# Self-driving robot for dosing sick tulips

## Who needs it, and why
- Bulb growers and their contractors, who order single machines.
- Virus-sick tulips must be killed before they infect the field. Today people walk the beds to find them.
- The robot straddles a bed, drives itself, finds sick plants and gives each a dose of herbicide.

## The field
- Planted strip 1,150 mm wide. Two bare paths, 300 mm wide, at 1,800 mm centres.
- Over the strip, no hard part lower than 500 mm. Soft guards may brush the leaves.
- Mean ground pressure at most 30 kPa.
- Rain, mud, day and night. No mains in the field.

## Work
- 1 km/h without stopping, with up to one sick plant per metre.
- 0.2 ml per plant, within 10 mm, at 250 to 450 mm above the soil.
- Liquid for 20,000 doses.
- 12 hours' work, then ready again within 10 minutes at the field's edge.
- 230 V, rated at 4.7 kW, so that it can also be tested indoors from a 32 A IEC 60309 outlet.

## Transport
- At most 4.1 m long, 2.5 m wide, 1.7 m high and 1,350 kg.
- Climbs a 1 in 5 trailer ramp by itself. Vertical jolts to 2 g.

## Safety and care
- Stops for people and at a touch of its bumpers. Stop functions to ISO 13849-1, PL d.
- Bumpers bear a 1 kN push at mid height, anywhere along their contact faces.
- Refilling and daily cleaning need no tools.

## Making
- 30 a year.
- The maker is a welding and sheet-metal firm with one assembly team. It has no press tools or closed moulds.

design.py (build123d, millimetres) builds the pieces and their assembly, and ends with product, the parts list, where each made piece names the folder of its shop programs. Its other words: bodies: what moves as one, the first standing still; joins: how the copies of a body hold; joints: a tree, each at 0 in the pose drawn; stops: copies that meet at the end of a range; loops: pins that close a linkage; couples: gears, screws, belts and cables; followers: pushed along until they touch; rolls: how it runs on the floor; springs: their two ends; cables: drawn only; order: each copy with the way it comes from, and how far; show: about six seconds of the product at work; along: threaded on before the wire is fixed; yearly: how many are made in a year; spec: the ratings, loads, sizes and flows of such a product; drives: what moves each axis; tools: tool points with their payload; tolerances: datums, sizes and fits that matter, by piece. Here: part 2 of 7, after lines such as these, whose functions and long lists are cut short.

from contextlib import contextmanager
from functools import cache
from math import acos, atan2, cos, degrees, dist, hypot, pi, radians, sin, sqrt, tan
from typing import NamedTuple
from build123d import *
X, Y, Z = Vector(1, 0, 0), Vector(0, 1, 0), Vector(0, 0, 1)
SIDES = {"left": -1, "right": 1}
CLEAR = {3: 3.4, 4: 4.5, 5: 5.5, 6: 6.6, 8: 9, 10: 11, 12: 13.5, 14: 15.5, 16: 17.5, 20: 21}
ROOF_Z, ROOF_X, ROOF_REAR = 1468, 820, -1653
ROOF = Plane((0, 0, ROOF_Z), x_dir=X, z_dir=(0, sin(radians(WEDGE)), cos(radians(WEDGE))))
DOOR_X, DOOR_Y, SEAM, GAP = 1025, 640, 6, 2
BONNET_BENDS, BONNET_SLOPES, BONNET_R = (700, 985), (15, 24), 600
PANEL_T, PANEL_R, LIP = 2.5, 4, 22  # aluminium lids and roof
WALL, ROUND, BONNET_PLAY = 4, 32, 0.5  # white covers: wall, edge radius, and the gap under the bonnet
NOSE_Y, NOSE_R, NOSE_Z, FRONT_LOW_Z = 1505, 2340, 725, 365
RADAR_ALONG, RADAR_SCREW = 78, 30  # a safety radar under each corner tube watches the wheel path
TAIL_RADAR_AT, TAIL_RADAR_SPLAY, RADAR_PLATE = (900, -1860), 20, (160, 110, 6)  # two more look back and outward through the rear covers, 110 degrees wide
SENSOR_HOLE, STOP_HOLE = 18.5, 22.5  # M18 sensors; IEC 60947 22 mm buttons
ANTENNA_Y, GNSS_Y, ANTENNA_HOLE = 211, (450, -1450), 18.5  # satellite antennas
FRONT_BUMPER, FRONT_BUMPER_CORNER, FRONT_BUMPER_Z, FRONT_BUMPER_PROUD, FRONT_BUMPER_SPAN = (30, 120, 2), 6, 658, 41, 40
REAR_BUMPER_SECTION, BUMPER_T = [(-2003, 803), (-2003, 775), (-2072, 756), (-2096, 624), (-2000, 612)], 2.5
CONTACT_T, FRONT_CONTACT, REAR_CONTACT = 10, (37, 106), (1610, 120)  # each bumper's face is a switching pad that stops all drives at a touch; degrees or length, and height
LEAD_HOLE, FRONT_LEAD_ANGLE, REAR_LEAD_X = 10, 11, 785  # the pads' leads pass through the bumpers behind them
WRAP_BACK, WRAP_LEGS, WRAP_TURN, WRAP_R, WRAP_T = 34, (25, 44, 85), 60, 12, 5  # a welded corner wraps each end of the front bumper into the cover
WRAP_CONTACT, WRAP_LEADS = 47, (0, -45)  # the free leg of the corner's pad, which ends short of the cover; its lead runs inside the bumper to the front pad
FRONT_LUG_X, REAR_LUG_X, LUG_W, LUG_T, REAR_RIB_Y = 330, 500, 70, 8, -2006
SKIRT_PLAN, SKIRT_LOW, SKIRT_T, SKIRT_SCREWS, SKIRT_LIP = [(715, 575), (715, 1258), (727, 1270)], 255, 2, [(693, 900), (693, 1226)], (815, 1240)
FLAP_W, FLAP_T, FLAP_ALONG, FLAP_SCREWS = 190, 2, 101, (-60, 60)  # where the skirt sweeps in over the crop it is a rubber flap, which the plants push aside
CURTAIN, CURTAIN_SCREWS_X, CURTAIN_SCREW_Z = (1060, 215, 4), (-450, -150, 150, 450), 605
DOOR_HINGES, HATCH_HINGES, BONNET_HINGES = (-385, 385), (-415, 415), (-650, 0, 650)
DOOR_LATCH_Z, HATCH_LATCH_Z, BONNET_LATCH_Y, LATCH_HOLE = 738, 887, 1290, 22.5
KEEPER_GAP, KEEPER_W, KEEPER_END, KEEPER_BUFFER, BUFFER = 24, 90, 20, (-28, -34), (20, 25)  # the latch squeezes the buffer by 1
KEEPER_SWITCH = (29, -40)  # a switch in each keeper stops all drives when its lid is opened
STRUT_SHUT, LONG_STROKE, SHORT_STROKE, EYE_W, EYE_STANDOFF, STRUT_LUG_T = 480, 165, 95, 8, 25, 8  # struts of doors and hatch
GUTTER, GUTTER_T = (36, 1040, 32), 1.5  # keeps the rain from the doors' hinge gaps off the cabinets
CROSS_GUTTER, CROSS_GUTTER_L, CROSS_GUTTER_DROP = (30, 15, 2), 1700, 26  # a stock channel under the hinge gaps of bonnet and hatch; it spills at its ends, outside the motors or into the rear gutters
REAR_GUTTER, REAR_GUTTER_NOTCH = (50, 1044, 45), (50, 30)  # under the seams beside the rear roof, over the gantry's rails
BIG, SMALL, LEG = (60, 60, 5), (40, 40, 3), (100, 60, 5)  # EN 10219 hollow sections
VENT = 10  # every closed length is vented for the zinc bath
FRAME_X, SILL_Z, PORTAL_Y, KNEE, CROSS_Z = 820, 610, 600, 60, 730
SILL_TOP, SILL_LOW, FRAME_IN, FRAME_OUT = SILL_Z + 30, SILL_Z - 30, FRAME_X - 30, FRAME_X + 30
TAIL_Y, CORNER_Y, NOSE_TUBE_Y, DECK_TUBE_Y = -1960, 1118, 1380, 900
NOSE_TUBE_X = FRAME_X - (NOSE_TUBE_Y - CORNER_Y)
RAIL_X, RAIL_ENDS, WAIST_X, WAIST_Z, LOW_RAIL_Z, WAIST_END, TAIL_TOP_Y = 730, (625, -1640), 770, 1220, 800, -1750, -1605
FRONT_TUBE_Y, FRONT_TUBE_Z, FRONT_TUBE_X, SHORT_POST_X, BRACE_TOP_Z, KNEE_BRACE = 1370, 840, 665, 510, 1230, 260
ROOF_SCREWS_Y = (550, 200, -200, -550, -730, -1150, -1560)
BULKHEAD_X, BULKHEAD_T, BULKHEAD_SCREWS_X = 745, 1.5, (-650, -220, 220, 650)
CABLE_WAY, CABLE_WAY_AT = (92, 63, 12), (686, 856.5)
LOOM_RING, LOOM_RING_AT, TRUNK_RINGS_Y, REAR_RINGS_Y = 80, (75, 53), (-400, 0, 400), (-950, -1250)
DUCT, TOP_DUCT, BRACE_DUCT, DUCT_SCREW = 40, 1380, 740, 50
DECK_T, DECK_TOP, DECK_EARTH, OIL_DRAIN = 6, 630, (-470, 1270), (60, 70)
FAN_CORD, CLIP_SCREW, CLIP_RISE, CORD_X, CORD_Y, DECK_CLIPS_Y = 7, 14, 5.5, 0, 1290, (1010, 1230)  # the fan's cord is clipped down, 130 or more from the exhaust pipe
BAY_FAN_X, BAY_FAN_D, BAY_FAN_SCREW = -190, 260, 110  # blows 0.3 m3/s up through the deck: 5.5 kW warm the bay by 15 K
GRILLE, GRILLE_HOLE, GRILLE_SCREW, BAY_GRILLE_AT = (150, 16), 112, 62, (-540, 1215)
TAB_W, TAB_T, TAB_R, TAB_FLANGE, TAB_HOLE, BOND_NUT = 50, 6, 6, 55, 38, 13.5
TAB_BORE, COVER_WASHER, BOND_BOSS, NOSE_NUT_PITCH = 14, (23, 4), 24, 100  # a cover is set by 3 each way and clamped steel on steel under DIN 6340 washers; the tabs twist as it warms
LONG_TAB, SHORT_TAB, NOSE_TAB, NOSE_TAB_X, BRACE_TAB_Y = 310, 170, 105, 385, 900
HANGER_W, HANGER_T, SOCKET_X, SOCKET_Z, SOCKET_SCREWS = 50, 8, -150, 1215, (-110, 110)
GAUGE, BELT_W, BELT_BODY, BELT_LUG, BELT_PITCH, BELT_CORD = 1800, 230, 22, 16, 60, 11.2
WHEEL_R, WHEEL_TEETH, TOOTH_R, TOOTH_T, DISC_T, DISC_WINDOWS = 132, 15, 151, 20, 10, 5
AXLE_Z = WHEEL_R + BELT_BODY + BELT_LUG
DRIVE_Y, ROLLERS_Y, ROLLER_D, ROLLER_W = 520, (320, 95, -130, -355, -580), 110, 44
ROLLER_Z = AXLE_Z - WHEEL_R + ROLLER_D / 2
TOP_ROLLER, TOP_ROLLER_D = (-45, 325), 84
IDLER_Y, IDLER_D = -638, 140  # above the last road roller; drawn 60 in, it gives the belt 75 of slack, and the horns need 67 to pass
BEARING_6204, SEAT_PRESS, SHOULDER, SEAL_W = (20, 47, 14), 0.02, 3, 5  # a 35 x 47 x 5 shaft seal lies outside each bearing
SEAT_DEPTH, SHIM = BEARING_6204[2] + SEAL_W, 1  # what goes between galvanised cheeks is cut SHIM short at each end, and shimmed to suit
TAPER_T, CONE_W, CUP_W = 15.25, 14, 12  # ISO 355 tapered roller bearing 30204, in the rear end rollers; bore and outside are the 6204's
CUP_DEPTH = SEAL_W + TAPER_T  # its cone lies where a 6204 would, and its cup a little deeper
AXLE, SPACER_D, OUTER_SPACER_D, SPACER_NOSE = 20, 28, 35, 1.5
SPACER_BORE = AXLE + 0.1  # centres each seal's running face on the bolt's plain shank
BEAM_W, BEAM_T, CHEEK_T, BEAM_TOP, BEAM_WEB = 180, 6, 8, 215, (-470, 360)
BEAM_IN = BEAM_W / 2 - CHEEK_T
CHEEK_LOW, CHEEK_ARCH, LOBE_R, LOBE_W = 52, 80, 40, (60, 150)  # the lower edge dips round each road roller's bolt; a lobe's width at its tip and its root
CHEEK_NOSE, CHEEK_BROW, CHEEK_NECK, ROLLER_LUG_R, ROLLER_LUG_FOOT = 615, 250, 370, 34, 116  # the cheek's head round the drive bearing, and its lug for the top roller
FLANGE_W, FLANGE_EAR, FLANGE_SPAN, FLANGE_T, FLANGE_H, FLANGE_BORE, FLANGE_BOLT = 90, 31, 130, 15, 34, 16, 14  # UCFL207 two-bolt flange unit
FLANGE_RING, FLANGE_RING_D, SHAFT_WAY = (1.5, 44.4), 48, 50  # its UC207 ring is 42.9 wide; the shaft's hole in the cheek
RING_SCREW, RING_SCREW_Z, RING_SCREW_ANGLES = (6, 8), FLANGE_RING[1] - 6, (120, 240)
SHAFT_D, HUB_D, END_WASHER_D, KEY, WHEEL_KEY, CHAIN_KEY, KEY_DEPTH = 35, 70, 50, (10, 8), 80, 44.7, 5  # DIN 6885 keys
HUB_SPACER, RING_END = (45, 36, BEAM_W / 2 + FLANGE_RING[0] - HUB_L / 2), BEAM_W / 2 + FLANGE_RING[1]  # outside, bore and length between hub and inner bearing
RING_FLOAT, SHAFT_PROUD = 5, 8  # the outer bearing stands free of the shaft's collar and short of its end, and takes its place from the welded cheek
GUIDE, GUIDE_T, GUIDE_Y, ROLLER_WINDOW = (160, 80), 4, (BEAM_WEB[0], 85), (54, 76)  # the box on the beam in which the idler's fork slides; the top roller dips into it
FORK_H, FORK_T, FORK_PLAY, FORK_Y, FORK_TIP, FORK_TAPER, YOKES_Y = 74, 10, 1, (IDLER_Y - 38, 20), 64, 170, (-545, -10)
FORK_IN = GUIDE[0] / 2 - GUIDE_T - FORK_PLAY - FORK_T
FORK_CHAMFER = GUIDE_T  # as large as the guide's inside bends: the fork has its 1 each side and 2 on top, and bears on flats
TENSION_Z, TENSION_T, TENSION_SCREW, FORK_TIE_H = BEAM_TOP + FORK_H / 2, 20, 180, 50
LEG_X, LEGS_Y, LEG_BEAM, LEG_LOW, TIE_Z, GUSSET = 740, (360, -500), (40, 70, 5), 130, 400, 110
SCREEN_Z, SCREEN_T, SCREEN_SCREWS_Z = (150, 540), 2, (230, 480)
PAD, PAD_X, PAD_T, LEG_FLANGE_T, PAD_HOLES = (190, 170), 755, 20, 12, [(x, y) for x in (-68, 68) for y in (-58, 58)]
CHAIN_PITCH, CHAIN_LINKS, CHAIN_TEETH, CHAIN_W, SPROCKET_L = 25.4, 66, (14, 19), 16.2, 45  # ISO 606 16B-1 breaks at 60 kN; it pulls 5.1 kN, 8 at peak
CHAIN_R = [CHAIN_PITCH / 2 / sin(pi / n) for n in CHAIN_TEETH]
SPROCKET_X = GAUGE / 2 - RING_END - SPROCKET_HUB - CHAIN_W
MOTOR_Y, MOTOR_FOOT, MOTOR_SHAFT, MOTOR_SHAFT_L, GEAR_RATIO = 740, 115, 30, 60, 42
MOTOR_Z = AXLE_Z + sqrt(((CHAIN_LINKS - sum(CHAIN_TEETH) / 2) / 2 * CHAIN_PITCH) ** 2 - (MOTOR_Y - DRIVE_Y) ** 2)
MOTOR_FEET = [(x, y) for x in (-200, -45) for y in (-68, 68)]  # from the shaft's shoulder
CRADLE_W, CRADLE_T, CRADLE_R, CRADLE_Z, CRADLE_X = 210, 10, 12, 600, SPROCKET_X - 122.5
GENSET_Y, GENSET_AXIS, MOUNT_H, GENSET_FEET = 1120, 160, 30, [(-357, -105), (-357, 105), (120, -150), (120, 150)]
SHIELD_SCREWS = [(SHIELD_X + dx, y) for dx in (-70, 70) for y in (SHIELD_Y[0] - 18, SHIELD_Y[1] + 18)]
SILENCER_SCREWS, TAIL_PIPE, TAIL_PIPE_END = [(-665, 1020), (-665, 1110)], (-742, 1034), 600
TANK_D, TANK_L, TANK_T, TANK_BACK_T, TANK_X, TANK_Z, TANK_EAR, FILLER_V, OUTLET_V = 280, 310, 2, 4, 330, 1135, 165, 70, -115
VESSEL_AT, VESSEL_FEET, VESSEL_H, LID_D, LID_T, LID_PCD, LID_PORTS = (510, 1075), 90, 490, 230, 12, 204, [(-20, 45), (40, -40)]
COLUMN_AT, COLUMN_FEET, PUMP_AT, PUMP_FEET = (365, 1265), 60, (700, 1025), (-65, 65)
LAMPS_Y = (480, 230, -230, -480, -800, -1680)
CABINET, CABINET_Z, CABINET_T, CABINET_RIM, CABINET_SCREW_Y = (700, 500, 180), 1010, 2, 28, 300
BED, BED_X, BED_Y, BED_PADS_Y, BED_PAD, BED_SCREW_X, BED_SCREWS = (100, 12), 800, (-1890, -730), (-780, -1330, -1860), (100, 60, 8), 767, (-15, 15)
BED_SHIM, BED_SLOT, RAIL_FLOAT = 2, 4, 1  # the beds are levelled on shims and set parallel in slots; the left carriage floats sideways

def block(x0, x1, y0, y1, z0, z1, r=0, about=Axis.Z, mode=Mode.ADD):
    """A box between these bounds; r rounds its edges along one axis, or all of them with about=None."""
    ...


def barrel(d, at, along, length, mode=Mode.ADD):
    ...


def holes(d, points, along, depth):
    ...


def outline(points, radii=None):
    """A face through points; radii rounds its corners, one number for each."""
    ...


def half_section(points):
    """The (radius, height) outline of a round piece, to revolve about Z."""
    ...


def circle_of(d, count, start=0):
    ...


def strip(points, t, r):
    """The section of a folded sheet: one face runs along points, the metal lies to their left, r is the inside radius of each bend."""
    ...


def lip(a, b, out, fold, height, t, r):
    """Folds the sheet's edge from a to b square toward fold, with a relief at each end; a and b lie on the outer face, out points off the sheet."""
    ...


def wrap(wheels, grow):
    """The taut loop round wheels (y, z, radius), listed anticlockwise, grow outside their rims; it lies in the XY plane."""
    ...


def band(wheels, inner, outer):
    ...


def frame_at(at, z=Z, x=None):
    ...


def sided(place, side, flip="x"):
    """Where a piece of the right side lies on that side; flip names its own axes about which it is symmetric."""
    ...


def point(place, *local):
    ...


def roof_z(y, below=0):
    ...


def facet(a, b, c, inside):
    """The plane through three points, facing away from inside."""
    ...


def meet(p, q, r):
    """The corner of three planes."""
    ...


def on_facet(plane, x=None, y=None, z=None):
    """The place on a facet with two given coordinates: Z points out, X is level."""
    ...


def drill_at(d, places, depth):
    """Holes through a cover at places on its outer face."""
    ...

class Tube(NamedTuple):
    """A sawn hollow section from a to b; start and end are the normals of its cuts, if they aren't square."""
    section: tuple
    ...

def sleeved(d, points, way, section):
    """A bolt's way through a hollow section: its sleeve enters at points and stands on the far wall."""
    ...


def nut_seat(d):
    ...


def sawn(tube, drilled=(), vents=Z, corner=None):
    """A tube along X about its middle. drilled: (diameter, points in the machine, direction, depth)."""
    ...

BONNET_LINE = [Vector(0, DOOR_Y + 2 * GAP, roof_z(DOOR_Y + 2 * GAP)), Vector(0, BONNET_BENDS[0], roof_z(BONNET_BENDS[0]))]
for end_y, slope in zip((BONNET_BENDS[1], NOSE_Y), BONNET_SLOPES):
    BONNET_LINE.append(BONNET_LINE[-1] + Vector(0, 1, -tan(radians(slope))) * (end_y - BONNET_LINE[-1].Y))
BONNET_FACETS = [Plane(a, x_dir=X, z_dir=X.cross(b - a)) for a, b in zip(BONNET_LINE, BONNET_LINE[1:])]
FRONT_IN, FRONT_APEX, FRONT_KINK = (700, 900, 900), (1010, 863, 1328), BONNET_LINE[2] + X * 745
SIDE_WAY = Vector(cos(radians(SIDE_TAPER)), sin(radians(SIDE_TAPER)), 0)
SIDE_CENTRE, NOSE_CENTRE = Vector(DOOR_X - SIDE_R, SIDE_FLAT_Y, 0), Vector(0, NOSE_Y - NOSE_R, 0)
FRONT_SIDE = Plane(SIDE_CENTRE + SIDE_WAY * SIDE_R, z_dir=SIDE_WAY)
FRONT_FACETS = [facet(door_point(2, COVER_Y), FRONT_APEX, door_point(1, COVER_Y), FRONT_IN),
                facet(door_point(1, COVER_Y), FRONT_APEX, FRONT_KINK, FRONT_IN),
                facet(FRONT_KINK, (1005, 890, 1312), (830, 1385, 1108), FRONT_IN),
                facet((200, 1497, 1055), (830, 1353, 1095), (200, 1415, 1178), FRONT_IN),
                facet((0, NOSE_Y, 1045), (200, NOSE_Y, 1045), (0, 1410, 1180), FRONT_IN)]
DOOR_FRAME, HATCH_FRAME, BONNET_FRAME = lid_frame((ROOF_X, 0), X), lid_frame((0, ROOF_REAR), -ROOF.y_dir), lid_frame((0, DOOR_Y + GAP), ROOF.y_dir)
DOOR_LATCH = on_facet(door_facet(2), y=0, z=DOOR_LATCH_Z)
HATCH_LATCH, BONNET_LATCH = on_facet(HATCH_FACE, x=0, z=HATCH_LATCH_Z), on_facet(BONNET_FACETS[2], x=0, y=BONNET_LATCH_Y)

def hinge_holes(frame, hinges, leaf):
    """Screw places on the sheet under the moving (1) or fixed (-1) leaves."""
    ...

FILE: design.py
def make_bonnet():
    flange, upper, lower = BONNET_FACETS
    rear = Plane(BONNET_LINE[0], z_dir=Y)
    edge = [meet(flange, FRONT_FACETS[1], rear), meet(flange, upper, FRONT_FACETS[1]), FRONT_KINK, meet(lower, *FRONT_FACETS[2:4]), meet(lower, *FRONT_FACETS[3:])]
    edge = [(min(p.X, ROOF_X - GAP), p.Y) for p in edge]
    plan = outline([(edge[0][0], DOOR_Y)] + edge[1:] + [(-x, y) for x, y in edge[:0:-1]] + [(-edge[0][0], DOOR_Y)], (0, 0, 0, 30, 0, 0, 30))
    blank = Solid.extrude(Plane.YZ.offset(-DOOR_X) * strip([(p.Y, p.Z) for p in BONNET_LINE[::-1]], PANEL_T, (BONNET_R, PANEL_R)), X * 2 * DOOR_X)
    top = [face for face in (blank & Solid.extrude(plan, Z * 1600)).faces() if face.normal_at().Z > 0.8]
    with BuildPart() as part:
        add(Solid.thicken(Shell(top), -PANEL_T))
        drill_at(CLEAR[5], hinge_holes(BONNET_FRAME, BONNET_HINGES, 1), PANEL_T)
        drill_at(LATCH_HOLE, [BONNET_LATCH], PANEL_T)
    return part.part


def roof_panel(rear, front, hinges, antennas):
    """A roof tray in the roof's own frame; its lips stop short of the rails."""
    half = ROOF_X - GAP
    with BuildPart() as part:
        block(-half, half, rear, front, -PANEL_T, 0)
        for side in (-1, 1):
            lip((side * half, rear + LIP, 0), (side * half, front - LIP, 0), X * side, -Z, LIP, PANEL_T, PANEL_R)
        for y, out in ((rear, -Y), (front, Y)):
            lip((30 - RAIL_X, y, 0), (RAIL_X - 30, y, 0), out, -Z, LIP, PANEL_T, PANEL_R)
        holes(CLEAR[6], [(side * RAIL_X, y, 0) for side in (-1, 1) for y in ROOF_SCREWS_Y if rear < y < front], -Z, PANEL_T)
        holes(CLEAR[5], [ROOF.to_local_coords(p.position) for p in hinges], -Z, PANEL_T)
        holes(ANTENNA_HOLE, [(0, y, 0) for y in antennas], -Z, PANEL_T)
    return part.part


def make_front_roof():
    doors = [sided(p, side) for p in hinge_holes(DOOR_FRAME, DOOR_HINGES, -1) for side in (-1, 1)]
    return roof_panel(-DOOR_Y, DOOR_Y, doors + hinge_holes(BONNET_FRAME, BONNET_HINGES, -1), (ANTENNA_Y, GNSS_Y[0]))


def make_rear_roof():
    return roof_panel(ROOF_REAR + GAP, -DOOR_Y - GAP, hinge_holes(HATCH_FRAME, HATCH_HINGES, -1), GNSS_Y[1:])


def gutter(size, lip_at):
    """Glued inside the roof's lip, in the roof's frame."""
    (w, length, depth), x = size, lip_at - PANEL_T - GUTTER_T
    with BuildPart() as part:
        extrude(Plane.XZ * strip([(x, -8), (x, -depth), (x + w, -depth), (x + w, 14 - depth)], GUTTER_T, GUTTER_T), length / 2, both=True)
    return part.part


def make_gutter():
    """The roof's slope drains it ahead of the cabinet."""
    return gutter(GUTTER, ROOF_X - GAP)


def make_cross_gutter():
    """About the middle of its underside; one leg is glued inside the roof's lip."""
    w, h, wall = CROSS_GUTTER
    with BuildPart() as part:
        with BuildSketch(Plane.YZ):
            Rectangle(w, h, align=(Align.CENTER, Align.MIN))
            with Locations((0, wall)):
                Rectangle(w - 2 * wall, h, align=(Align.CENTER, Align.MIN), mode=Mode.SUBTRACT)
        extrude(amount=CROSS_GUTTER_L / 2, both=True)
    return part.part


def make_rear_gutter():
    """It drains forward, ahead of the rail beds. The hatch's gutter comes in over one notch; the other lets the same piece serve both sides."""
    half, (length, depth) = REAR_GUTTER[1] / 2, REAR_GUTTER_NOTCH
    with BuildPart() as part:
        add(gutter(REAR_GUTTER, ROOF_X - GAP))
        for low in (-half, half - length):
            block(0, ROOF_X, low, low + length, -depth, 0, mode=Mode.SUBTRACT)
    return part.part


def strut_lug(reach):
    """A round-nosed lug in XY with its tapped eye at the origin; its welded edge lies reach away along -X."""
    with BuildPart() as part:
        with BuildSketch():
            add(outline([(-reach, -25), (16, -14), (16, 14), (-reach, 25)], (0, 12, 12, 0)))
            Circle(4, mode=Mode.SUBTRACT)
        extrude(amount=STRUT_LUG_T / 2, both=True)
    return part.part


def make_lid_lug():
    return strut_lug(EYE_STANDOFF)


def make_frame_lug():
    return strut_lug(EYE_STANDOFF + 5)


def keeper(latch, foot):
    """The tongue that a latch's cam turns behind, in the latch's frame; foot: the points that lead down to the frame."""
    depth, plane = -PANEL_T - KEEPER_GAP, Plane(latch)
    foot = [plane.to_local_coords(Vector(p)) for p in foot]
    section = [(-KEEPER_END, depth), (foot[0].Y, depth)] + [(p.Y, p.Z) for p in foot[1:]]
    with BuildPart() as part:
        extrude(Plane.YZ * strip(section, TAB_T, TAB_R), KEEPER_W / 2, both=True)
        holes(6, [(*KEEPER_BUFFER, depth)], -Z, TAB_T)
        holes(SENSOR_HOLE, [(*KEEPER_SWITCH, depth)], -Z, TAB_T)
    return part.part


def keeper_knee(latch, y):
    """Where the tongue's outer face reaches y."""
    return meet(Plane(latch).offset(-PANEL_T - KEEPER_GAP), Plane.YZ, Plane((0, y, 0), z_dir=Y))


def make_door_keeper():
    return keeper(DOOR_LATCH, [(DOOR_X, 0, DOOR_LATCH_Z - 66), (900, 0, SILL_TOP), (FRAME_IN + 10, 0, SILL_TOP)])


def make_hatch_keeper():
    y = TAIL_Y - 30 - TAB_T
    return keeper(HATCH_LATCH, [keeper_knee(HATCH_LATCH, y), (0, y, SILL_LOW + 10)])


def make_bonnet_keeper():
    y = FRONT_TUBE_Y + 20 + TAB_T
    return keeper(BONNET_LATCH, [keeper_knee(BONNET_LATCH, y), (0, y, FRONT_TUBE_Z - 12)])


# ================================================================ bumpers and skirts
BUMPER_FACE_R = NOSE_R + FRONT_BUMPER_PROUD - CONTACT_T
BUMPER_R, BUMPER_AT = BUMPER_FACE_R - FRONT_BUMPER[0] / 2, Pos(NOSE_CENTRE + Z * FRONT_BUMPER_Z)
REAR_FACE = frame_at((Vector(0, *REAR_BUMPER_SECTION[2]) + Vector(0, *REAR_BUMPER_SECTION[3])) / 2, X.cross(Vector(0, *REAR_BUMPER_SECTION[2]) - Vector(0, *REAR_BUMPER_SECTION[3])), X)


def on_bumper(angle):
    """A place on the front bumper's face, right of its middle and about the centre of its curve: Y points out, Z up."""
    return Rot(0, 0, -angle) * Pos(0, BUMPER_FACE_R)


WRAP_ANGLE = FRONT_BUMPER_SPAN / 2 - degrees(WRAP_BACK / BUMPER_FACE_R)
FRONT_LEAD, REAR_LEAD = on_bumper(FRONT_LEAD_ANGLE), REAR_FACE * Pos(REAR_LEAD_X, 0)


def make_front_bumper():
    """Box tube rolled to the nose's curve, about the centre of that curve."""
    w, h, wall = FRONT_BUMPER
    start = Y.rotate(Axis.Z, -FRONT_BUMPER_SPAN / 2)
    with BuildPart() as part:
        with BuildSketch(Plane(start * BUMPER_R, x_dir=start, z_dir=start.cross(Z))):
            RectangleRounded(w, h, FRONT_BUMPER_CORNER)
            RectangleRounded(w - 2 * wall, h - 2 * wall, FRONT_BUMPER_CORNER - wall, mode=Mode.SUBTRACT)
        revolve(axis=Axis.Z, revolution_arc=FRONT_BUMPER_SPAN)
        for s in (-1, 1):
            place = on_bumper(s * WRAP_ANGLE)
            holes(LEAD_HOLE, [point(place, s * x, 1, 0) for x in WRAP_LEADS], -Plane(place).y_dir, 2 * wall + 1)
        holes(LEAD_HOLE, [point(FRONT_LEAD, 0, 1, 0)], -Plane(FRONT_LEAD).y_dir, w + 2)
    return part.part


def make_front_contact_pad():
    """Bent to the bumper as it is stuck on."""
    span, height = FRONT_CONTACT
    start = Y.rotate(Axis.Z, -span / 2)
    with BuildPart() as part:
        with BuildSketch(Plane(start * BUMPER_FACE_R, x_dir=start, z_dir=start.cross(Z))):
            add(outline([(0, -height / 2), (CONTACT_T, -height / 2), (CONTACT_T, height / 2), (0, height / 2)], (0, 5, 5, 0)))
        revolve(axis=Axis.Z, revolution_arc=span)
    return part.part


def make_rear_contact_pad():
    length, height = REAR_CONTACT
    with BuildPart() as part:
        extrude(Plane.YZ * outline([(-height / 2, 0), (height / 2, 0), (height / 2, CONTACT_T), (-height / 2, CONTACT_T)], (0, 0, 5, 5)), length / 2, both=True)
    return part.part


def make_bumper_corner():
    """About its pad's lead hole; welded to the bumper's face along its edges. Its free leg tucks behind the front cover's edge."""
    short, long, free = WRAP_LEGS
    with BuildPart() as part:
        extrude(strip([(-short, 0), (long, 0), Vector(long, 0) + X.rotate(Axis.Z, -WRAP_TURN) * free], WRAP_T, WRAP_R), FRONT_BUMPER[1] / 2, both=True)
        holes(LEAD_HOLE, [(WRAP_LEADS[0], 0, 0)], Y, WRAP_T)
    return part.part


def make_corner_contact_pad():
    """Lies on the bumper corner's outer face, in that corner's frame."""
    short, long, _ = WRAP_LEGS
    knee = Vector(long + WRAP_T * tan(radians(WRAP_TURN / 2)), WRAP_T)
    with BuildPart() as part:
        extrude(strip([(-short, WRAP_T), knee, knee + X.rotate(Axis.Z, -WRAP_TURN) * WRAP_CONTACT], CONTACT_T, WRAP_R + WRAP_T), FRONT_CONTACT[1] / 2, both=True)
    return part.part


def make_bumper_cap():
    """Closes the front bumper's end, under the corner that is welded on after it."""
    w, h, wall = FRONT_BUMPER
    with BuildPart() as part:
        block(-w / 2, w / 2, -h / 2, h / 2, 0, wall, FRONT_BUMPER_CORNER)
    return part.part


def make_front_bumper_lug():
    with BuildPart() as part:
        with BuildSketch():
            add(outline([(-LUG_W / 2, -25), (LUG_W / 2, -25), (LUG_W / 2, 150), (-LUG_W / 2, 150)], (15, 15)))
            with Locations((-FRONT_LUG_X, NOSE_CENTRE.Y - NOSE_TUBE_Y)):
                Circle(BUMPER_R - FRONT_BUMPER[0] / 2, mode=Mode.INTERSECT)
            Circle(CLEAR[10] / 2, mode=Mode.SUBTRACT)
        extrude(amount=LUG_T / 2, both=True)
    return part.part


def make_rear_bumper():
    with BuildPart() as part:
        extrude(Plane.YZ * strip(REAR_BUMPER_SECTION, BUMPER_T, PANEL_R), ROOF_X - GAP - BUMPER_T, both=True)
        drill_at(LEAD_HOLE, [REAR_LEAD], BUMPER_T)
    return part.part


def make_rear_bumper_end():
    with BuildPart() as part:
        corners = [*REAR_BUMPER_SECTION[1:], (REAR_BUMPER_SECTION[-1][0], REAR_BUMPER_SECTION[1][1])]
        extrude(Plane.YZ * outline(corners, (0, PANEL_R + BUMPER_T, PANEL_R + BUMPER_T)), BUMPER_T / 2, both=True)
    return part.part


def make_rear_bumper_lug():
    face = facet((0, *REAR_BUMPER_SECTION[2]), (1, *REAR_BUMPER_SECTION[2]), (0, *REAR_BUMPER_SECTION[3]), (0, 0, 900)).offset(-BUMPER_T)
    reach = on_facet(face, x=0, z=SILL_TOP + LUG_T).position.Y - TAIL_Y
    with BuildPart() as part:
        with BuildSketch():
            add(outline([(LUG_W / 2, 25), (-LUG_W / 2, 25), (-LUG_W / 2, reach), (LUG_W / 2, reach)], (15, 15)))
            Circle(CLEAR[10] / 2, mode=Mode.SUBTRACT)
        extrude(amount=LUG_T / 2, both=True)
    return part.part


def make_rear_bumper_rib():
    """Stands beside a lug, welded to it and into the bumper's folds, so that a push doesn't bend the thin face."""
    walls = [facet((0, *a), (1, *a), (0, *b), (0, 0, 900)).offset(-BUMPER_T) for a, b in zip(REAR_BUMPER_SECTION[1:], REAR_BUMPER_SECTION[2:])]
    walls.append(Plane((0, REAR_RIB_Y, 0), z_dir=Y))
    corners = [meet(Plane.YZ, a, b) for a, b in zip(walls, walls[1:] + walls[:1])]
    with BuildPart() as part:
        extrude(Plane.YZ * outline([(p.Y, p.Z) for p in corners], (PANEL_R + 1, PANEL_R + 1)), BUMPER_T / 2, both=True)
    return part.part


def make_right_skirt():
    """Grey crop guard under the front bay, 65 outside the treated strip; its leading edge turns out and gathers the leaves in."""
    with BuildPart() as part:
        extrude(Plane.XY.offset(SKIRT_LOW) * strip(SKIRT_PLAN, SKIRT_T, PANEL_R), SILL_LOW - SKIRT_LOW, dir=Z)
        lip(*((SKIRT_PLAN[0][0], y, SILL_LOW) for y in SKIRT_LIP), Z, -X, 40, SKIRT_T, PANEL_R)
        holes(CLEAR[6], [(*p, SILL_LOW) for p in SKIRT_SCREWS], -Z, SKIRT_T)
    return part.part


def make_left_skirt():
    with BuildPart() as part:
        add(make_right_skirt().mirror(Plane.YZ))
    return part.part


def hung_strip(width, low, t, screws):
    with BuildPart() as part:
        block(-width / 2, width / 2, 0, t, low, 15, 5, Axis.Y)
        holes(CLEAR[6], [(x, 0, 0) for x in screws], Y, t)
    return part.part


def make_curtain():
    return hung_strip(CURTAIN[0], 15 - CURTAIN[1], CURTAIN[2], CURTAIN_SCREWS_X)


def make_curtain_strip():
    return hung_strip(CURTAIN[0], -15, SKIRT_T, CURTAIN_SCREWS_X)


def make_skirt_flap():
    return hung_strip(FLAP_W, SKIRT_LOW - SILL_Z, FLAP_T, FLAP_SCREWS)


def make_flap_strip():
    return hung_strip(FLAP_W, -15, SKIRT_T, FLAP_SCREWS)


# ================================================================ frame: the right side's members and those that cross the machine
MITRE = (sin(radians(22.5)), cos(radians(22.5)))
ROOF_RAIL = Tube(SMALL, *(tuple(ROOF.from_local_coords((RAIL_X, y, -PANEL_T - SMALL[1] / 2))) for y in RAIL_ENDS))
PORTAL_TOP = {end: round(roof_z(end * PORTAL_Y + BIG[0] / 2 - 2 * BIG[2], PANEL_T + SMALL[1]) - 0.05, 1) for end in (1, -1)}


def cross_tube(section, half, y, z):
    return Tube(section, (-half, y, z), (half, y, z))


def portal(end):
    """Post, knee and top tube of the front (1) or rear (-1) portal."""
    y, z = end * PORTAL_Y, PORTAL_TOP[end] - BIG[1] / 2
    low, high = (FRAME_X, y, z - KNEE), (FRAME_X - KNEE, y, z)
    at_low, at_high = (-MITRE[0], 0, MITRE[1]), (-MITRE[1], 0, MITRE[0])
    return (Tube(BIG, (FRAME_X, y, SILL_TOP), low, end=at_low, up=Y), Tube(BIG, low, high, at_low, at_high, up=Y),
            Tube(BIG, (-high[0], y, z), high, (MITRE[1], 0, MITRE[0]), at_high, up=Y))


(FRONT_POST, FRONT_KNEE, FRONT_TOP), (REAR_POST, REAR_KNEE, REAR_TOP_TUBE) = portal(1), portal(-1)
SILL = Tube(BIG, (FRAME_X, TAIL_Y - 30, SILL_Z), (FRAME_X, CORNER_Y, SILL_Z), end=(-MITRE[0], MITRE[1], 0))
CORNER = Tube(BIG, SILL.b, (NOSE_TUBE_X, NOSE_TUBE_Y, SILL_Z), SILL.end, (-MITRE[1], MITRE[0], 0))
NOSE_TUBE = Tube(BIG, (-NOSE_TUBE_X, NOSE_TUBE_Y, SILL_Z), CORNER.b, (MITRE[1], MITRE[0], 0), CORNER.end)
DECK_TUBE, TAIL_TUBE = cross_tube(BIG, FRAME_IN, DECK_TUBE_Y, SILL_Z), cross_tube(BIG, FRAME_IN, TAIL_Y, SILL_Z)
FRONT_CROSS, REAR_CROSS = (cross_tube(BIG, FRAME_IN, end * PORTAL_Y, CROSS_Z)._replace(up=Y) for end in (1, -1))
WAIST_RAIL = Tube(SMALL, (WAIST_X, WAIST_END, WAIST_Z), (WAIST_X, PORTAL_Y + 30, WAIST_Z))
LOW_RAIL = Tube(SMALL, (WAIST_X, -PORTAL_Y - 30, LOW_RAIL_Z), (WAIST_X, PORTAL_Y + 30, LOW_RAIL_Z))
TAIL_POST = Tube(SMALL, (RAIL_X, TAIL_Y, SILL_TOP), (RAIL_X, TAIL_TOP_Y, roof_z(TAIL_TOP_Y, PANEL_T + SMALL[1])), Z, ROOF.z_dir, up=X)
ROOF_CROSS = Tube(SMALL, *(tuple(ROOF.from_local_coords((s * (RAIL_X - 20), TAIL_TOP_Y + 60, -PANEL_T - SMALL[1] / 2))) for s in (-1, 1)), up=ROOF.z_dir)
FRONT_TUBE = cross_tube(SMALL, FRONT_TUBE_X, FRONT_TUBE_Y, FRONT_TUBE_Z)
SHORT_POST = Tube(SMALL, (SHORT_POST_X, FRONT_TUBE_Y + 6, SILL_TOP), (SHORT_POST_X, FRONT_TUBE_Y + 6, FRONT_TUBE_Z - 20), up=Y)
BRACE = Tube(SMALL, (FRAME_X, PORTAL_Y + 30, BRACE_TOP_Z), (FRONT_TUBE_X - 22, FRONT_TUBE_Y - 20, FRONT_TUBE_Z), Y, Y)
KNEE_BRACES = [Tube(SMALL, (FRAME_X, end * (PORTAL_Y - 30), SILL_TOP + KNEE_BRACE), (FRAME_X, end * (PORTAL_Y - 30 - KNEE_BRACE), SILL_TOP), Y, Z, up=X * end) for end in (1, -1)]
PORTAL_BACK, PORTAL_FACE = PORTAL_Y - 30, PORTAL_Y + 30
RADAR = Pos(point(CORNER.place, RADAR_ALONG - CORNER.length / 2, 0, -BIG[1] / 2))
RADAR_SCREWS = [(s * RADAR_SCREW, -s * RADAR_SCREW) for s in (-1, 1)]
TAIL_RADAR = Pos(*TAIL_RADAR_AT, SILL_LOW - RADAR_PLATE[2]) * Rot(0, 0, 180 + TAIL_RADAR_SPLAY)
FLAP = frame_at(point(CORNER.place, FLAP_ALONG, -BIG[0] / 2, 0), Z, -Plane(CORNER.place).x_dir)
CORD_CLIPS = [Pos(CORD_X, DECK_TUBE_Y, SILL_TOP), *(Pos(CORD_X, y, DECK_TOP) for y in DECK_CLIPS_Y)]


def make_sill():
    return sawn(SILL)


def make_corner_tube():
    return sawn(CORNER, [(nut_seat(6), [(*SKIRT_SCREWS[1], SILL_LOW), *(point(RADAR, *p) for p in RADAR_SCREWS)], Z, BIG[1]),
                         (nut_seat(6), [point(FLAP, x, 0, 0) for x in FLAP_SCREWS], -Plane(FLAP).y_dir, BIG[2])])


def make_nose_tube():
    return sawn(NOSE_TUBE, [*sleeved(10, [(s * FRONT_LUG_X, NOSE_TUBE_Y, SILL_TOP) for s in (-1, 1)], -Z, BIG),
                            (nut_seat(6), [(x, NOSE_TUBE_Y + 30, CURTAIN_SCREW_Z) for x in CURTAIN_SCREWS_X], -Y, BIG[2])])


def make_deck_tube():
    return sawn(DECK_TUBE, [(nut_seat(6), [(s * SKIRT_SCREWS[0][0], DECK_TUBE_Y, SILL_LOW) for s in (-1, 1)], Z, BIG[2]),
                            (nut_seat(5), [point(CORD_CLIPS[0], CLIP_SCREW, 0)], -Z, BIG[2])])


def make_tail_tube():
    return sawn(TAIL_TUBE, sleeved(10, [(s * REAR_LUG_X, TAIL_Y, SILL_TOP) for s in (-1, 1)], -Z, BIG), Y)


def make_front_post():
    return sawn(FRONT_POST)


def make_rear_post():
    return sawn(REAR_POST)


def make_portal_knee():
    return sawn(FRONT_KNEE)


def make_top_tube():
    """The same in both portals; the front one takes the bulkhead and the duct."""
    z = FRONT_TOP.a[2]
    return sawn(FRONT_TOP, [(nut_seat(6), [(x, PORTAL_BACK, z) for x in BULKHEAD_SCREWS_X], Y, BIG[2]),
                            (nut_seat(5), [(s * (TOP_DUCT / 2 - DUCT_SCREW), PORTAL_Y + 8, z - 30) for s in (-1, 0, 1)], Z, BIG[2])])


def make_cross_tube():
    return sawn(FRONT_CROSS, [(nut_seat(6), [(x, PORTAL_BACK, CROSS_Z) for x in BULKHEAD_SCREWS_X], Y, BIG[2])], Y)


def make_roof_rail():
    tube = ROOF_RAIL._replace(up=ROOF.z_dir)
    return sawn(tube, [(nut_seat(6), [ROOF.from_local_coords((RAIL_X, y, -PANEL_T)) for y in ROOF_SCREWS_Y], -ROOF.z_dir, SMALL[2])], Y)


def make_roof_cross_tube():
    return sawn(ROOF_CROSS, vents=Y)


def make_right_waist_rail():
    return sawn(WAIST_RAIL, [(nut_seat(6), [(WAIST_X, y, WAIST_Z - 20) for y in LAMPS_Y + REAR_RINGS_Y], Z, SMALL[2]), *sleeved(8, [(WAIST_X, 0, WAIST_Z + 20)], -Z, SMALL),
                             *sleeved(8, [(WAIST_X + 20, s * CABINET_SCREW_Y, WAIST_Z) for s in (-1, 1)], -X, SMALL)])


def make_left_waist_rail():
    with BuildPart() as part:
        add(make_right_waist_rail().mirror(Plane.XZ))
    return part.part

def make_cabinet_rail():
    return sawn(LOW_RAIL, [*sleeved(8, [(WAIST_X + 20, s * CABINET_SCREW_Y, LOW_RAIL_Z) for s in (-1, 1)], -X, SMALL),
                           (nut_seat(6), [(WAIST_X - 20, y, LOW_RAIL_Z) for y in TRUNK_RINGS_Y], X, SMALL[2])], None)


def make_tail_post():
    return sawn(TAIL_POST)


def make_front_tube():
    return sawn(FRONT_TUBE, vents=Y)


def make_short_post():
    return sawn(SHORT_POST)


def make_brace():
    """Its cuts are parallel, so the left one is the right one turned end for end."""
    return sawn(BRACE, [(nut_seat(5), [point(BRACE.place, s * (BRACE_DUCT / 2 - DUCT_SCREW), 0, -20) for s in (-1, 1)], Plane(BRACE.place).z_dir, SMALL[1])], Y)


def make_knee_brace():
    return sawn(KNEE_BRACES[0])


def make_deck():
    """The engine deck fills the nose between the tubes."""
    back, front, corner = DECK_TUBE_Y + 30, NOSE_TUBE_Y - 30, FRAME_X + CORNER_Y - 30 * sqrt(2)
    right = [(FRAME_IN, back), (FRAME_IN, corner - FRAME_IN), (corner - front, front)]
    feet = lambda at, half: [(at[0] + a * half, at[1] + b * half) for a in (-1, 1) for b in (-1, 1)]
    with BuildPart() as part:
        with BuildSketch():
            add(outline(right + [(-x, y) for x, y in right[::-1]]))
            for x, d in ((BAY_FAN_X, BAY_FAN_D + 2), OIL_DRAIN):
                with Locations((x, GENSET_Y)):
                    Circle(d / 2, mode=Mode.SUBTRACT)
        extrude(amount=-DECK_T)
        holes(CLEAR[10], [(x, GENSET_Y + y, 0) for x, y in GENSET_FEET], -Z, DECK_T)
        holes(6, [(*p, 0) for p in SHIELD_SCREWS + feet(VESSEL_AT, VESSEL_FEET) + feet(COLUMN_AT, COLUMN_FEET) + feet((BAY_FAN_X, GENSET_Y), BAY_FAN_SCREW)], -Z, DECK_T)
        holes(50, [(*TAIL_PIPE, 0)], -Z, DECK_T)
        holes(CLEAR[6], [(*DECK_EARTH, 0)], -Z, DECK_T)
        holes(5, [(PUMP_AT[0], PUMP_AT[1] + y, 0) for y in PUMP_FEET] + [(CORD_X + CLIP_SCREW, y, 0) for y in DECK_CLIPS_Y], -Z, DECK_T)
    return part.part


def make_motor_cradle():
    """Hangs from the front cross tube and butts on the deck tube; the gearmotor's jack bolts stand in it."""
    with BuildPart() as part:
        extrude(Plane.YZ * strip([(PORTAL_FACE - MOTOR_Y, CROSS_Z + 10 - CRADLE_Z), (PORTAL_FACE - MOTOR_Y, 0), (DECK_TUBE_Y - 30 - MOTOR_Y, 0)], CRADLE_T, CRADLE_R), CRADLE_W / 2, both=True)
        holes(CLEAR[12], [(SPROCKET_X + x - CRADLE_X, y, 0) for x, y in MOTOR_FEET], Z, CRADLE_T)
    return part.part


def pad(t, hole):
    with BuildPart() as part:
        with BuildSketch():
            RectangleRounded(*PAD, 15)
            with Locations(PAD_HOLES):
                Circle(hole / 2, mode=Mode.SUBTRACT)
        extrude(amount=t)
    return part.part


def make_leg_pad():
    return pad(PAD_T, 16)


def bed_pad(t):
    with BuildPart() as part:
        with BuildSketch():
            RectangleRounded(*BED_PAD[:2], 8)
            with Locations([(BED_SCREW_X - BED_X, y) for y in BED_SCREWS]):
                SlotCenterToCenter(BED_SLOT, CLEAR[8], mode=Mode.SUBTRACT)
        extrude(amount=t)
    return part.part


def make_bed_pad():
    return bed_pad(BED_PAD[2])


def make_bed_shim():
    """Cut from 0.5 to 4 thick, and picked to level the bed within 0.1; the middle one is drawn."""
    return bed_pad(BED_SHIM)


def make_radar_plate():
    """Welded under the sill, and turned over for the left side; about the radar that hangs from it."""
    (length, width, t), root = RADAR_PLATE, FRAME_IN + 5 - TAIL_RADAR_AT[0]
    with BuildPart() as part:
        block(root, root + length, -width / 2, width / 2, -t / 2, t / 2, 15)
        holes(6, [Vector(*p, t / 2).rotate(Axis.Z, TAIL_RADAR_SPLAY) for p in RADAR_SCREWS], -Z, t)
    return part.part


def hanger(top, low, screws):
    with BuildPart() as part:
        block(-HANGER_W / 2, HANGER_W / 2, 0, HANGER_T, low, top, 8, Axis.Y)
        holes(8, [(0, 0, z) for z in screws], Y, HANGER_T)
    return part.part


def make_tank_hanger():
    return hanger(PORTAL_TOP[1] - 15 - TANK_Z, CROSS_Z - 15 - TANK_Z, (-TANK_EAR, TANK_EAR))


def make_socket_hanger():
    return hanger(PORTAL_TOP[1] - 15 - SOCKET_Z, SOCKET_SCREWS[0] - 25, SOCKET_SCREWS)


def cover_tab(leg, skew=0, heights=(0,)):
    """An angle about its lowest screw hole: the flange faces +X, the leg runs back TAB_HOLE below that hole."""
    with BuildPart() as part:
        extrude(Plane.XZ * strip([(-leg - 10, -TAB_HOLE), (0, -TAB_HOLE), (0, heights[-1] + TAB_FLANGE - TAB_HOLE)], TAB_T, TAB_R), TAB_W / 2, both=True)
        split(bisect_by=Plane((-leg, 0, 0), z_dir=X.rotate(Axis.Z, skew)))
        holes(TAB_BORE, [(0, 0, z) for z in heights], -X, TAB_T)
    return part.part


def tab_place(face, up=1):
    """Where a tab lies whose bonded nut sits behind this place on a cover."""
    return frame_at(point(face, 0, 0, -WALL - BOND_NUT), Z * up, Plane(face).z_dir)


BRACE_SIDE = Plane(point(BRACE.place, 0, -20, 0), z_dir=-Plane(BRACE.place).y_dir)
BRACE_TAB_ROOT = meet(BRACE_SIDE, Plane(BRACE.place), Plane((0, BRACE_TAB_Y, 0), z_dir=Y))
BRACE_TAB = FRONT_SIDE.to_local_coords(BRACE_TAB_ROOT).Z * -1 - WALL - BOND_NUT


def make_long_tab():
    return cover_tab(LONG_TAB)


def make_short_tab():
    return cover_tab(SHORT_TAB)


def make_nose_tab():
    """Two nuts, one above the other, take the moment of a lean on the nose."""
    return cover_tab(NOSE_TAB, heights=(0, NOSE_NUT_PITCH))


def make_brace_tab():
    return cover_tab(BRACE_TAB, -BRACE_SIDE.z_dir.get_angle(SIDE_WAY))


def make_bulkhead():
    with BuildPart() as part:
        block(-BULKHEAD_X, BULKHEAD_X, -BULKHEAD_T, 0, CROSS_Z - 20, FRONT_TOP.a[2] + 20, 10, Axis.Y)
        with BuildSketch(Plane.XZ):
            with Locations([(side * CABLE_WAY_AT[0], CABLE_WAY_AT[1]) for side in SIDES.values()]):
                RectangleRounded(*CABLE_WAY)
            with Locations(BAY_GRILLE_AT):
                Circle(GRILLE_HOLE / 2)
        extrude(amount=BULKHEAD_T, mode=Mode.SUBTRACT)
        holes(CLEAR[6], [(x, 0, z) for x in BULKHEAD_SCREWS_X for z in (CROSS_Z, FRONT_TOP.a[2])], -Y, BULKHEAD_T)
        holes(CLEAR[4], [(BAY_GRILLE_AT[0] + s * GRILLE_SCREW, 0, BAY_GRILLE_AT[1] + s * GRILLE_SCREW) for s in (-1, 1)], -Y, BULKHEAD_T)
    return part.part


def make_grommet():
    w, h, r = CABLE_WAY
    with BuildPart() as part:
        block(-w / 2 - 6, w / 2 + 6, -h / 2 - 6, h / 2 + 6, 0, 2, r + 6)
        block(-w / 2, w / 2, -h / 2, h / 2, -6, 0, r)
        block(2 - w / 2, w / 2 - 2, 2 - h / 2, h / 2 - 2, -6, 2, r - 2, mode=Mode.SUBTRACT)
    return part.part


def make_loom_ring():
    """About its screw; the loom runs through it along Y."""
    (x, z), t = LOOM_RING_AT, 2
    with BuildPart() as part:
        block(-9, x + t, -8, 8, 0, t)
        block(x - t, x + t, -8, 8, 0, z)
        barrel(LOOM_RING + 2 * t, (x, -8, z), Y, 16)
        barrel(LOOM_RING, (x, -8, z), Y, 16, Mode.SUBTRACT)
        holes(CLEAR[6], [(0, 0, 0)], Z, t)
    return part.part


# ================================================================ track unit, about its own middle plane x = 0
TRACK_WHEELS = [(ROLLERS_Y[-1], ROLLER_Z, ROLLER_D / 2), (DRIVE_Y, AXLE_Z, WHEEL_R), (*TOP_ROLLER, TOP_ROLLER_D / 2), (IDLER_Y, TENSION_Z, IDLER_D / 2)]
CHAIN_WHEELS = [(DRIVE_Y, AXLE_Z, CHAIN_R[1]), (MOTOR_Y, MOTOR_Z, CHAIN_R[0])]
LEG_TOP = SILL_LOW - PAD_T - LEG_FLANGE_T
LEG_TUBE = Tube(LEG, (LEG_X, 0, LEG_LOW), (LEG_X, 0, LEG_TOP), up=X)
LEG_BEAM_TUBE = Tube(LEG_BEAM, *((LEG_X + (LEG[1] + LEG_BEAM[0]) / 2, y, LEG_LOW + LEG_BEAM[1] / 2) for y in (LEGS_Y[1] - LEG[0] / 2, LEGS_Y[0] + LEG[0] / 2)))
LEG_TIE = Tube(BIG, (LEG_X, LEGS_Y[1] + LEG[0] / 2, TIE_Z), (LEG_X, LEGS_Y[0] - LEG[0] / 2, TIE_Z))
FLANGE_HOLES = circle_of(FLANGE_SPAN, 2, 90)
SHAFT_END, SHAFT_TOP = RING_END + SPROCKET_L - 1, RING_END + SHAFT_PROUD
KEYSEATS = [(-WHEEL_KEY / 2, WHEEL_KEY / 2), (-SHAFT_END - KEY[0], KEY[0] / 2 - RING_END)]  # the second runs out at the end
RING_SCREW_WAYS = [X.rotate(Axis.Z, angle) for angle in RING_SCREW_ANGLES]


def stations(path, count, phase=0.0):
    """Evenly spaced planes along a loop, set upright in the machine: X across, Y along the loop, Z inward."""
    spots = [(path.position_at((k + phase) / count), path.tangent_at((k + phase) / count)) for k in range(count)]
    return [Plane((0, p.X, p.Y), x_dir=X, z_dir=(0, -t.Y, t.X)) for p, t in spots]


def make_track_belt():
    """Rubber track 230 x 60 x 52: staggered cross lugs outside, two rows of guide horns and the sprocket windows inside."""
    cord, half, foot = wrap(TRACK_WHEELS, BELT_CORD), BELT_W / 2, BELT_CORD - BELT_BODY
    count = round(cord.length / BELT_PITCH)
    lug = Plane.YZ * outline([(-19, foot + 3), (-10, foot - BELT_LUG), (10, foot - BELT_LUG), (19, foot + 3)])
    horn = Plane.YZ * outline([(-15, BELT_CORD - 3), (15, BELT_CORD - 3), (7, BELT_CORD + 22), (-7, BELT_CORD + 22)])
    piece = lambda section, a, b: Solid.extrude(section.translate(X * a), X * (b - a))
    with BuildPart() as part:
        extrude(Plane.YZ * band(TRACK_WHEELS, 0, BELT_BODY), half, both=True)
        for_each = [(at, (-1) ** k * 32) for k, at in enumerate(stations(cord, count, 0.5))]
        add([at * piece(lug, a, b) for at, gap in for_each for a, b in ((-half, gap - 9), (gap + 9, half))]
            + [at * piece(horn, a, a + 20) for at, gap in for_each for a in (-ROLLER_W / 2 - 22, ROLLER_W / 2 + 2)])
        add([at * Solid.make_box(TOOTH_T + 4, 26, 40, Plane((-TOOTH_T / 2 - 2, -13, -20))) for at in stations(cord, count) if at.origin.Y < DRIVE_Y - 100], mode=Mode.SUBTRACT)
        barrel(2 * TOOTH_R + 2, (-TOOTH_T / 2 - 2, DRIVE_Y, AXLE_Z), X, TOOTH_T + 4, Mode.SUBTRACT)  # round the drive wheel the windows are drawn run together
    return part.part


def make_track_cheek():
    """One plain side plate from the drive bearing to the last road roller, with the top roller's lug."""
    tail, (tip, root), (lug_y, lug_z) = ROLLERS_Y[-1] - LOBE_R, (w / 2 for w in LOBE_W), TOP_ROLLER
    lobes = [(y + dy, z) for y in ROLLERS_Y[::-1] for dy, z in ((-root, CHEEK_ARCH), (-tip, CHEEK_LOW), (tip, CHEEK_LOW), (root, CHEEK_ARCH))]
    head = [(DRIVE_Y + tip, CHEEK_ARCH + 20), (CHEEK_NOSE, AXLE_Z - 30), (CHEEK_NOSE, CHEEK_BROW), (CHEEK_NECK + 40, CHEEK_BROW), (CHEEK_NECK, BEAM_TOP)]
    lug = [(lug_y + ROLLER_LUG_FOOT / 2, BEAM_TOP), (lug_y + ROLLER_LUG_R - 6, lug_z + ROLLER_LUG_R), (lug_y - ROLLER_LUG_R + 6, lug_z + ROLLER_LUG_R), (lug_y - ROLLER_LUG_FOOT / 2, BEAM_TOP)]
    with BuildPart() as part:
        with BuildSketch(Plane.YZ):
            add(outline([(tail, BEAM_TOP), (tail, CHEEK_LOW), *lobes[2:], *head, *lug], (10, LOBE_R, *[LOBE_R] * len(lobes[2:]), 40, 40, 50, 40, 15, 10, 30, 30, 10)))
            with Locations([(y, ROLLER_Z) for y in ROLLERS_Y] + [TOP_ROLLER]):
                Circle(CLEAR[AXLE] / 2, mode=Mode.SUBTRACT)
            with Locations((DRIVE_Y, AXLE_Z)):
                Circle(SHAFT_WAY / 2, mode=Mode.SUBTRACT)
                with PolarLocations(FLANGE_SPAN / 2, 2):
                    Circle(CLEAR[FLANGE_BOLT] / 2, mode=Mode.SUBTRACT)
        extrude(amount=CHEEK_T / 2, both=True)
    return part.part


def make_track_web():
    """Lies between the cheeks' upper edges, clear of the drive wheel and the idler."""
    with BuildPart() as part:
        block(-BEAM_IN, BEAM_IN, *BEAM_WEB, -BEAM_T, 0)
    return part.part


def make_fork_guide():
    """An upturned channel that closes a box with the web, on z = 0."""
    half, high = GUIDE[0] / 2, GUIDE[1]
    with BuildPart() as part:
        extrude(Plane.XZ.offset(-GUIDE_Y[0]) * strip([(half, 0), (half, high), (-half, high), (-half, 0)], GUIDE_T, GUIDE_T), GUIDE_Y[1] - GUIDE_Y[0], dir=Y)
        with BuildSketch(Plane.XY.offset(high)):
            with Locations((0, TOP_ROLLER[0])):
                RectangleRounded(*ROLLER_WINDOW, GUIDE_T)
        extrude(amount=-GUIDE_T, mode=Mode.SUBTRACT)
    return part.part


def make_tension_plate():
    """Closes the box's front end; about its screw. A notch at each foot drains the box."""
    half, low = GUIDE[0] / 2, BEAM_TOP - TENSION_Z
    with BuildPart() as part:
        with BuildSketch(Plane.XZ):
            add(outline([(-half, low), (half, low), (half, low + GUIDE[1]), (-half, low + GUIDE[1])], (0, 0, 2 * GUIDE_T, 2 * GUIDE_T)))
            Circle(AXLE / 2, mode=Mode.SUBTRACT)
            with Locations([(s * half / 2, low) for s in (-1, 1)]):
                Circle(VENT, mode=Mode.SUBTRACT)
        extrude(amount=-TENSION_T)
    return part.part


def make_yoke():
    """Two tie the fork plates together; the tension screw bears on the front one."""
    with BuildPart() as part:
        block(-FORK_IN, FORK_IN, 0, TENSION_T, -FORK_TIE_H / 2, FORK_TIE_H / 2)
    return part.part


def make_fork_plate():
    """About the idler's axle; the belt presses it down on the web and forward against the screw.
    Both long edges of its outer face, at +X, are chamfered, so that it serves on either side."""
    tip, front = (y - IDLER_Y for y in FORK_Y)
    upper = [(front, FORK_H / 2), (tip + FORK_TAPER, FORK_H / 2), (tip, FORK_TIP / 2)]
    face, edge = FORK_T / 2, FORK_H / 2
    with BuildPart() as part:
        with BuildSketch(Plane.YZ):
            add(outline(upper + [(y, -z) for y, z in upper[::-1]], (10, 0, 20, 20, 0, 10)))
            Circle(CLEAR[AXLE] / 2, mode=Mode.SUBTRACT)
        extrude(amount=FORK_T / 2, both=True)
        with BuildSketch(Plane.XZ.offset(-front)):
            add(outline([(face, edge - FORK_CHAMFER), (face, edge), (face - FORK_CHAMFER, edge)]))
            mirror(about=Plane.XZ)
        extrude(amount=front - tip, mode=Mode.SUBTRACT)
    return part.part


def make_leg():
    return sawn(LEG_TUBE, [(VENT, [(LEG_X - 30, 0, LEG_TOP - 35)], X, LEG[2]), (nut_seat(6), [(LEG_X - 30, 0, z) for z in SCREEN_SCREWS_Z], X, LEG[2])], None)


def make_leg_beam():
    """Spreads the legs' load along the track beam's cheek."""
    return sawn(LEG_BEAM_TUBE, vents=None)


def make_leg_tie():
    return sawn(LEG_TIE, vents=Y)


def make_leg_flange():
    return pad(LEG_FLANGE_T, CLEAR[16])


def make_light_screen():
    """Keeps daylight out of the detection bay and throws the lamps' light back."""
    with BuildPart() as part:
        block(-SCREEN_T / 2, SCREEN_T / 2, LEGS_Y[1] - 50, LEGS_Y[0] + 50, *SCREEN_Z, 20, Axis.X)
        holes(CLEAR[6], [(-SCREEN_T / 2, y, z) for y in LEGS_Y for z in SCREEN_SCREWS_Z], X, SCREEN_T)
    return part.part


def make_gusset():
    with BuildPart() as part:
        extrude(Plane.YZ * outline([(12, 0), (GUSSET, 0), (GUSSET, 10), (10, GUSSET), (0, GUSSET), (0, 12)]), BEAM_T / 2, both=True)
    return part.part


def roller(d, seat_depth=SEAT_DEPTH):
    """Runs between the belt's horns on two bearings, 6204-2RS but for the end roller's, behind greased shaft seals; N7 seats with a lead-in, and a shoulder for the outer rings."""
    half, seat, floor = ROLLER_W / 2, (BEARING_6204[1] - SEAT_PRESS) / 2, ROLLER_W / 2 - seat_depth
    upper = [(seat - SHOULDER, floor), (seat, floor), (seat, half - 0.5), (seat + 0.5, half), (d / 2 - 2, half), (d / 2, half - 2)]
    with BuildPart() as part:
        revolve(half_section(upper + [(r, -z) for r, z in upper[::-1]]), Axis.Z)
    return part.part


def make_road_roller():
    return roller(ROLLER_D)


def make_end_roller():
    """The last wheel on the ground, which also turns the belt's tight run; it runs on two 30204 back to back, packed with grease.
    In a skid turn on the end wheels at peak torque one of them takes 6.8 kN, against a static rating of 28."""
    return roller(ROLLER_D, CUP_DEPTH)


def make_top_roller():
    return roller(TOP_ROLLER_D)


def make_idler():
    return roller(IDLER_D)


def make_bearing_spacer():
    return ring(SPACER_D, CLEAR[AXLE], 0, ROLLER_W - 2 * SEAT_DEPTH)


def make_cone_spacer():
    """Lies between the end roller's cones; ground to suit its pair, for 0.01 to 0.03 of end float with the axle bolt tight."""
    return ring(SPACER_D, CLEAR[AXLE], 0, ROLLER_W - 2 * (SEAL_W + CONE_W))


def spacer(wall):
    """Reaches from the bearing to the shim on a wall; its nose bears on the inner ring alone, and the seal runs on it behind a lead-in."""
    bore, nose, r, length = SPACER_BORE / 2, SPACER_D / 2, OUTER_SPACER_D / 2, wall - SHIM - ROLLER_W / 2 + SEAL_W
    with BuildPart() as part:
        revolve(half_section([(bore, 0.5), (bore + 0.5, 0), (nose, 0), (nose, SPACER_NOSE), (r - 0.5, SPACER_NOSE), (r, SPACER_NOSE + 0.5),
                              (r, length), (bore + 0.5, length), (bore, length - 0.5)]), Axis.Z)
    return part.part


def make_roller_spacer():
    return spacer(BEAM_IN)


def make_idler_spacer():
    return spacer(FORK_IN)


def make_roller_seal():
    """Its case is open toward the bearing, at z = 0."""
    lip, r = OUTER_SPACER_D / 2, BEARING_6204[1] / 2
    with BuildPart() as part:
        revolve(half_section([(r - 1.5, 0), (r, 0), (r, SEAL_W), (lip, SEAL_W), (lip, SEAL_W - 2.5), (lip + 1.5, SEAL_W - 2.5), (lip + 1.5, SEAL_W - 1.5), (r - 1.5, SEAL_W - 1.5)]), Axis.Z)
    return part.part


def make_axle_shim():
    return ring(OUTER_SPACER_D, AXLE + 0.2, 0, SHIM)


def make_hub_spacer():
    return ring(*HUB_SPACER[:2], 0, HUB_SPACER[2])
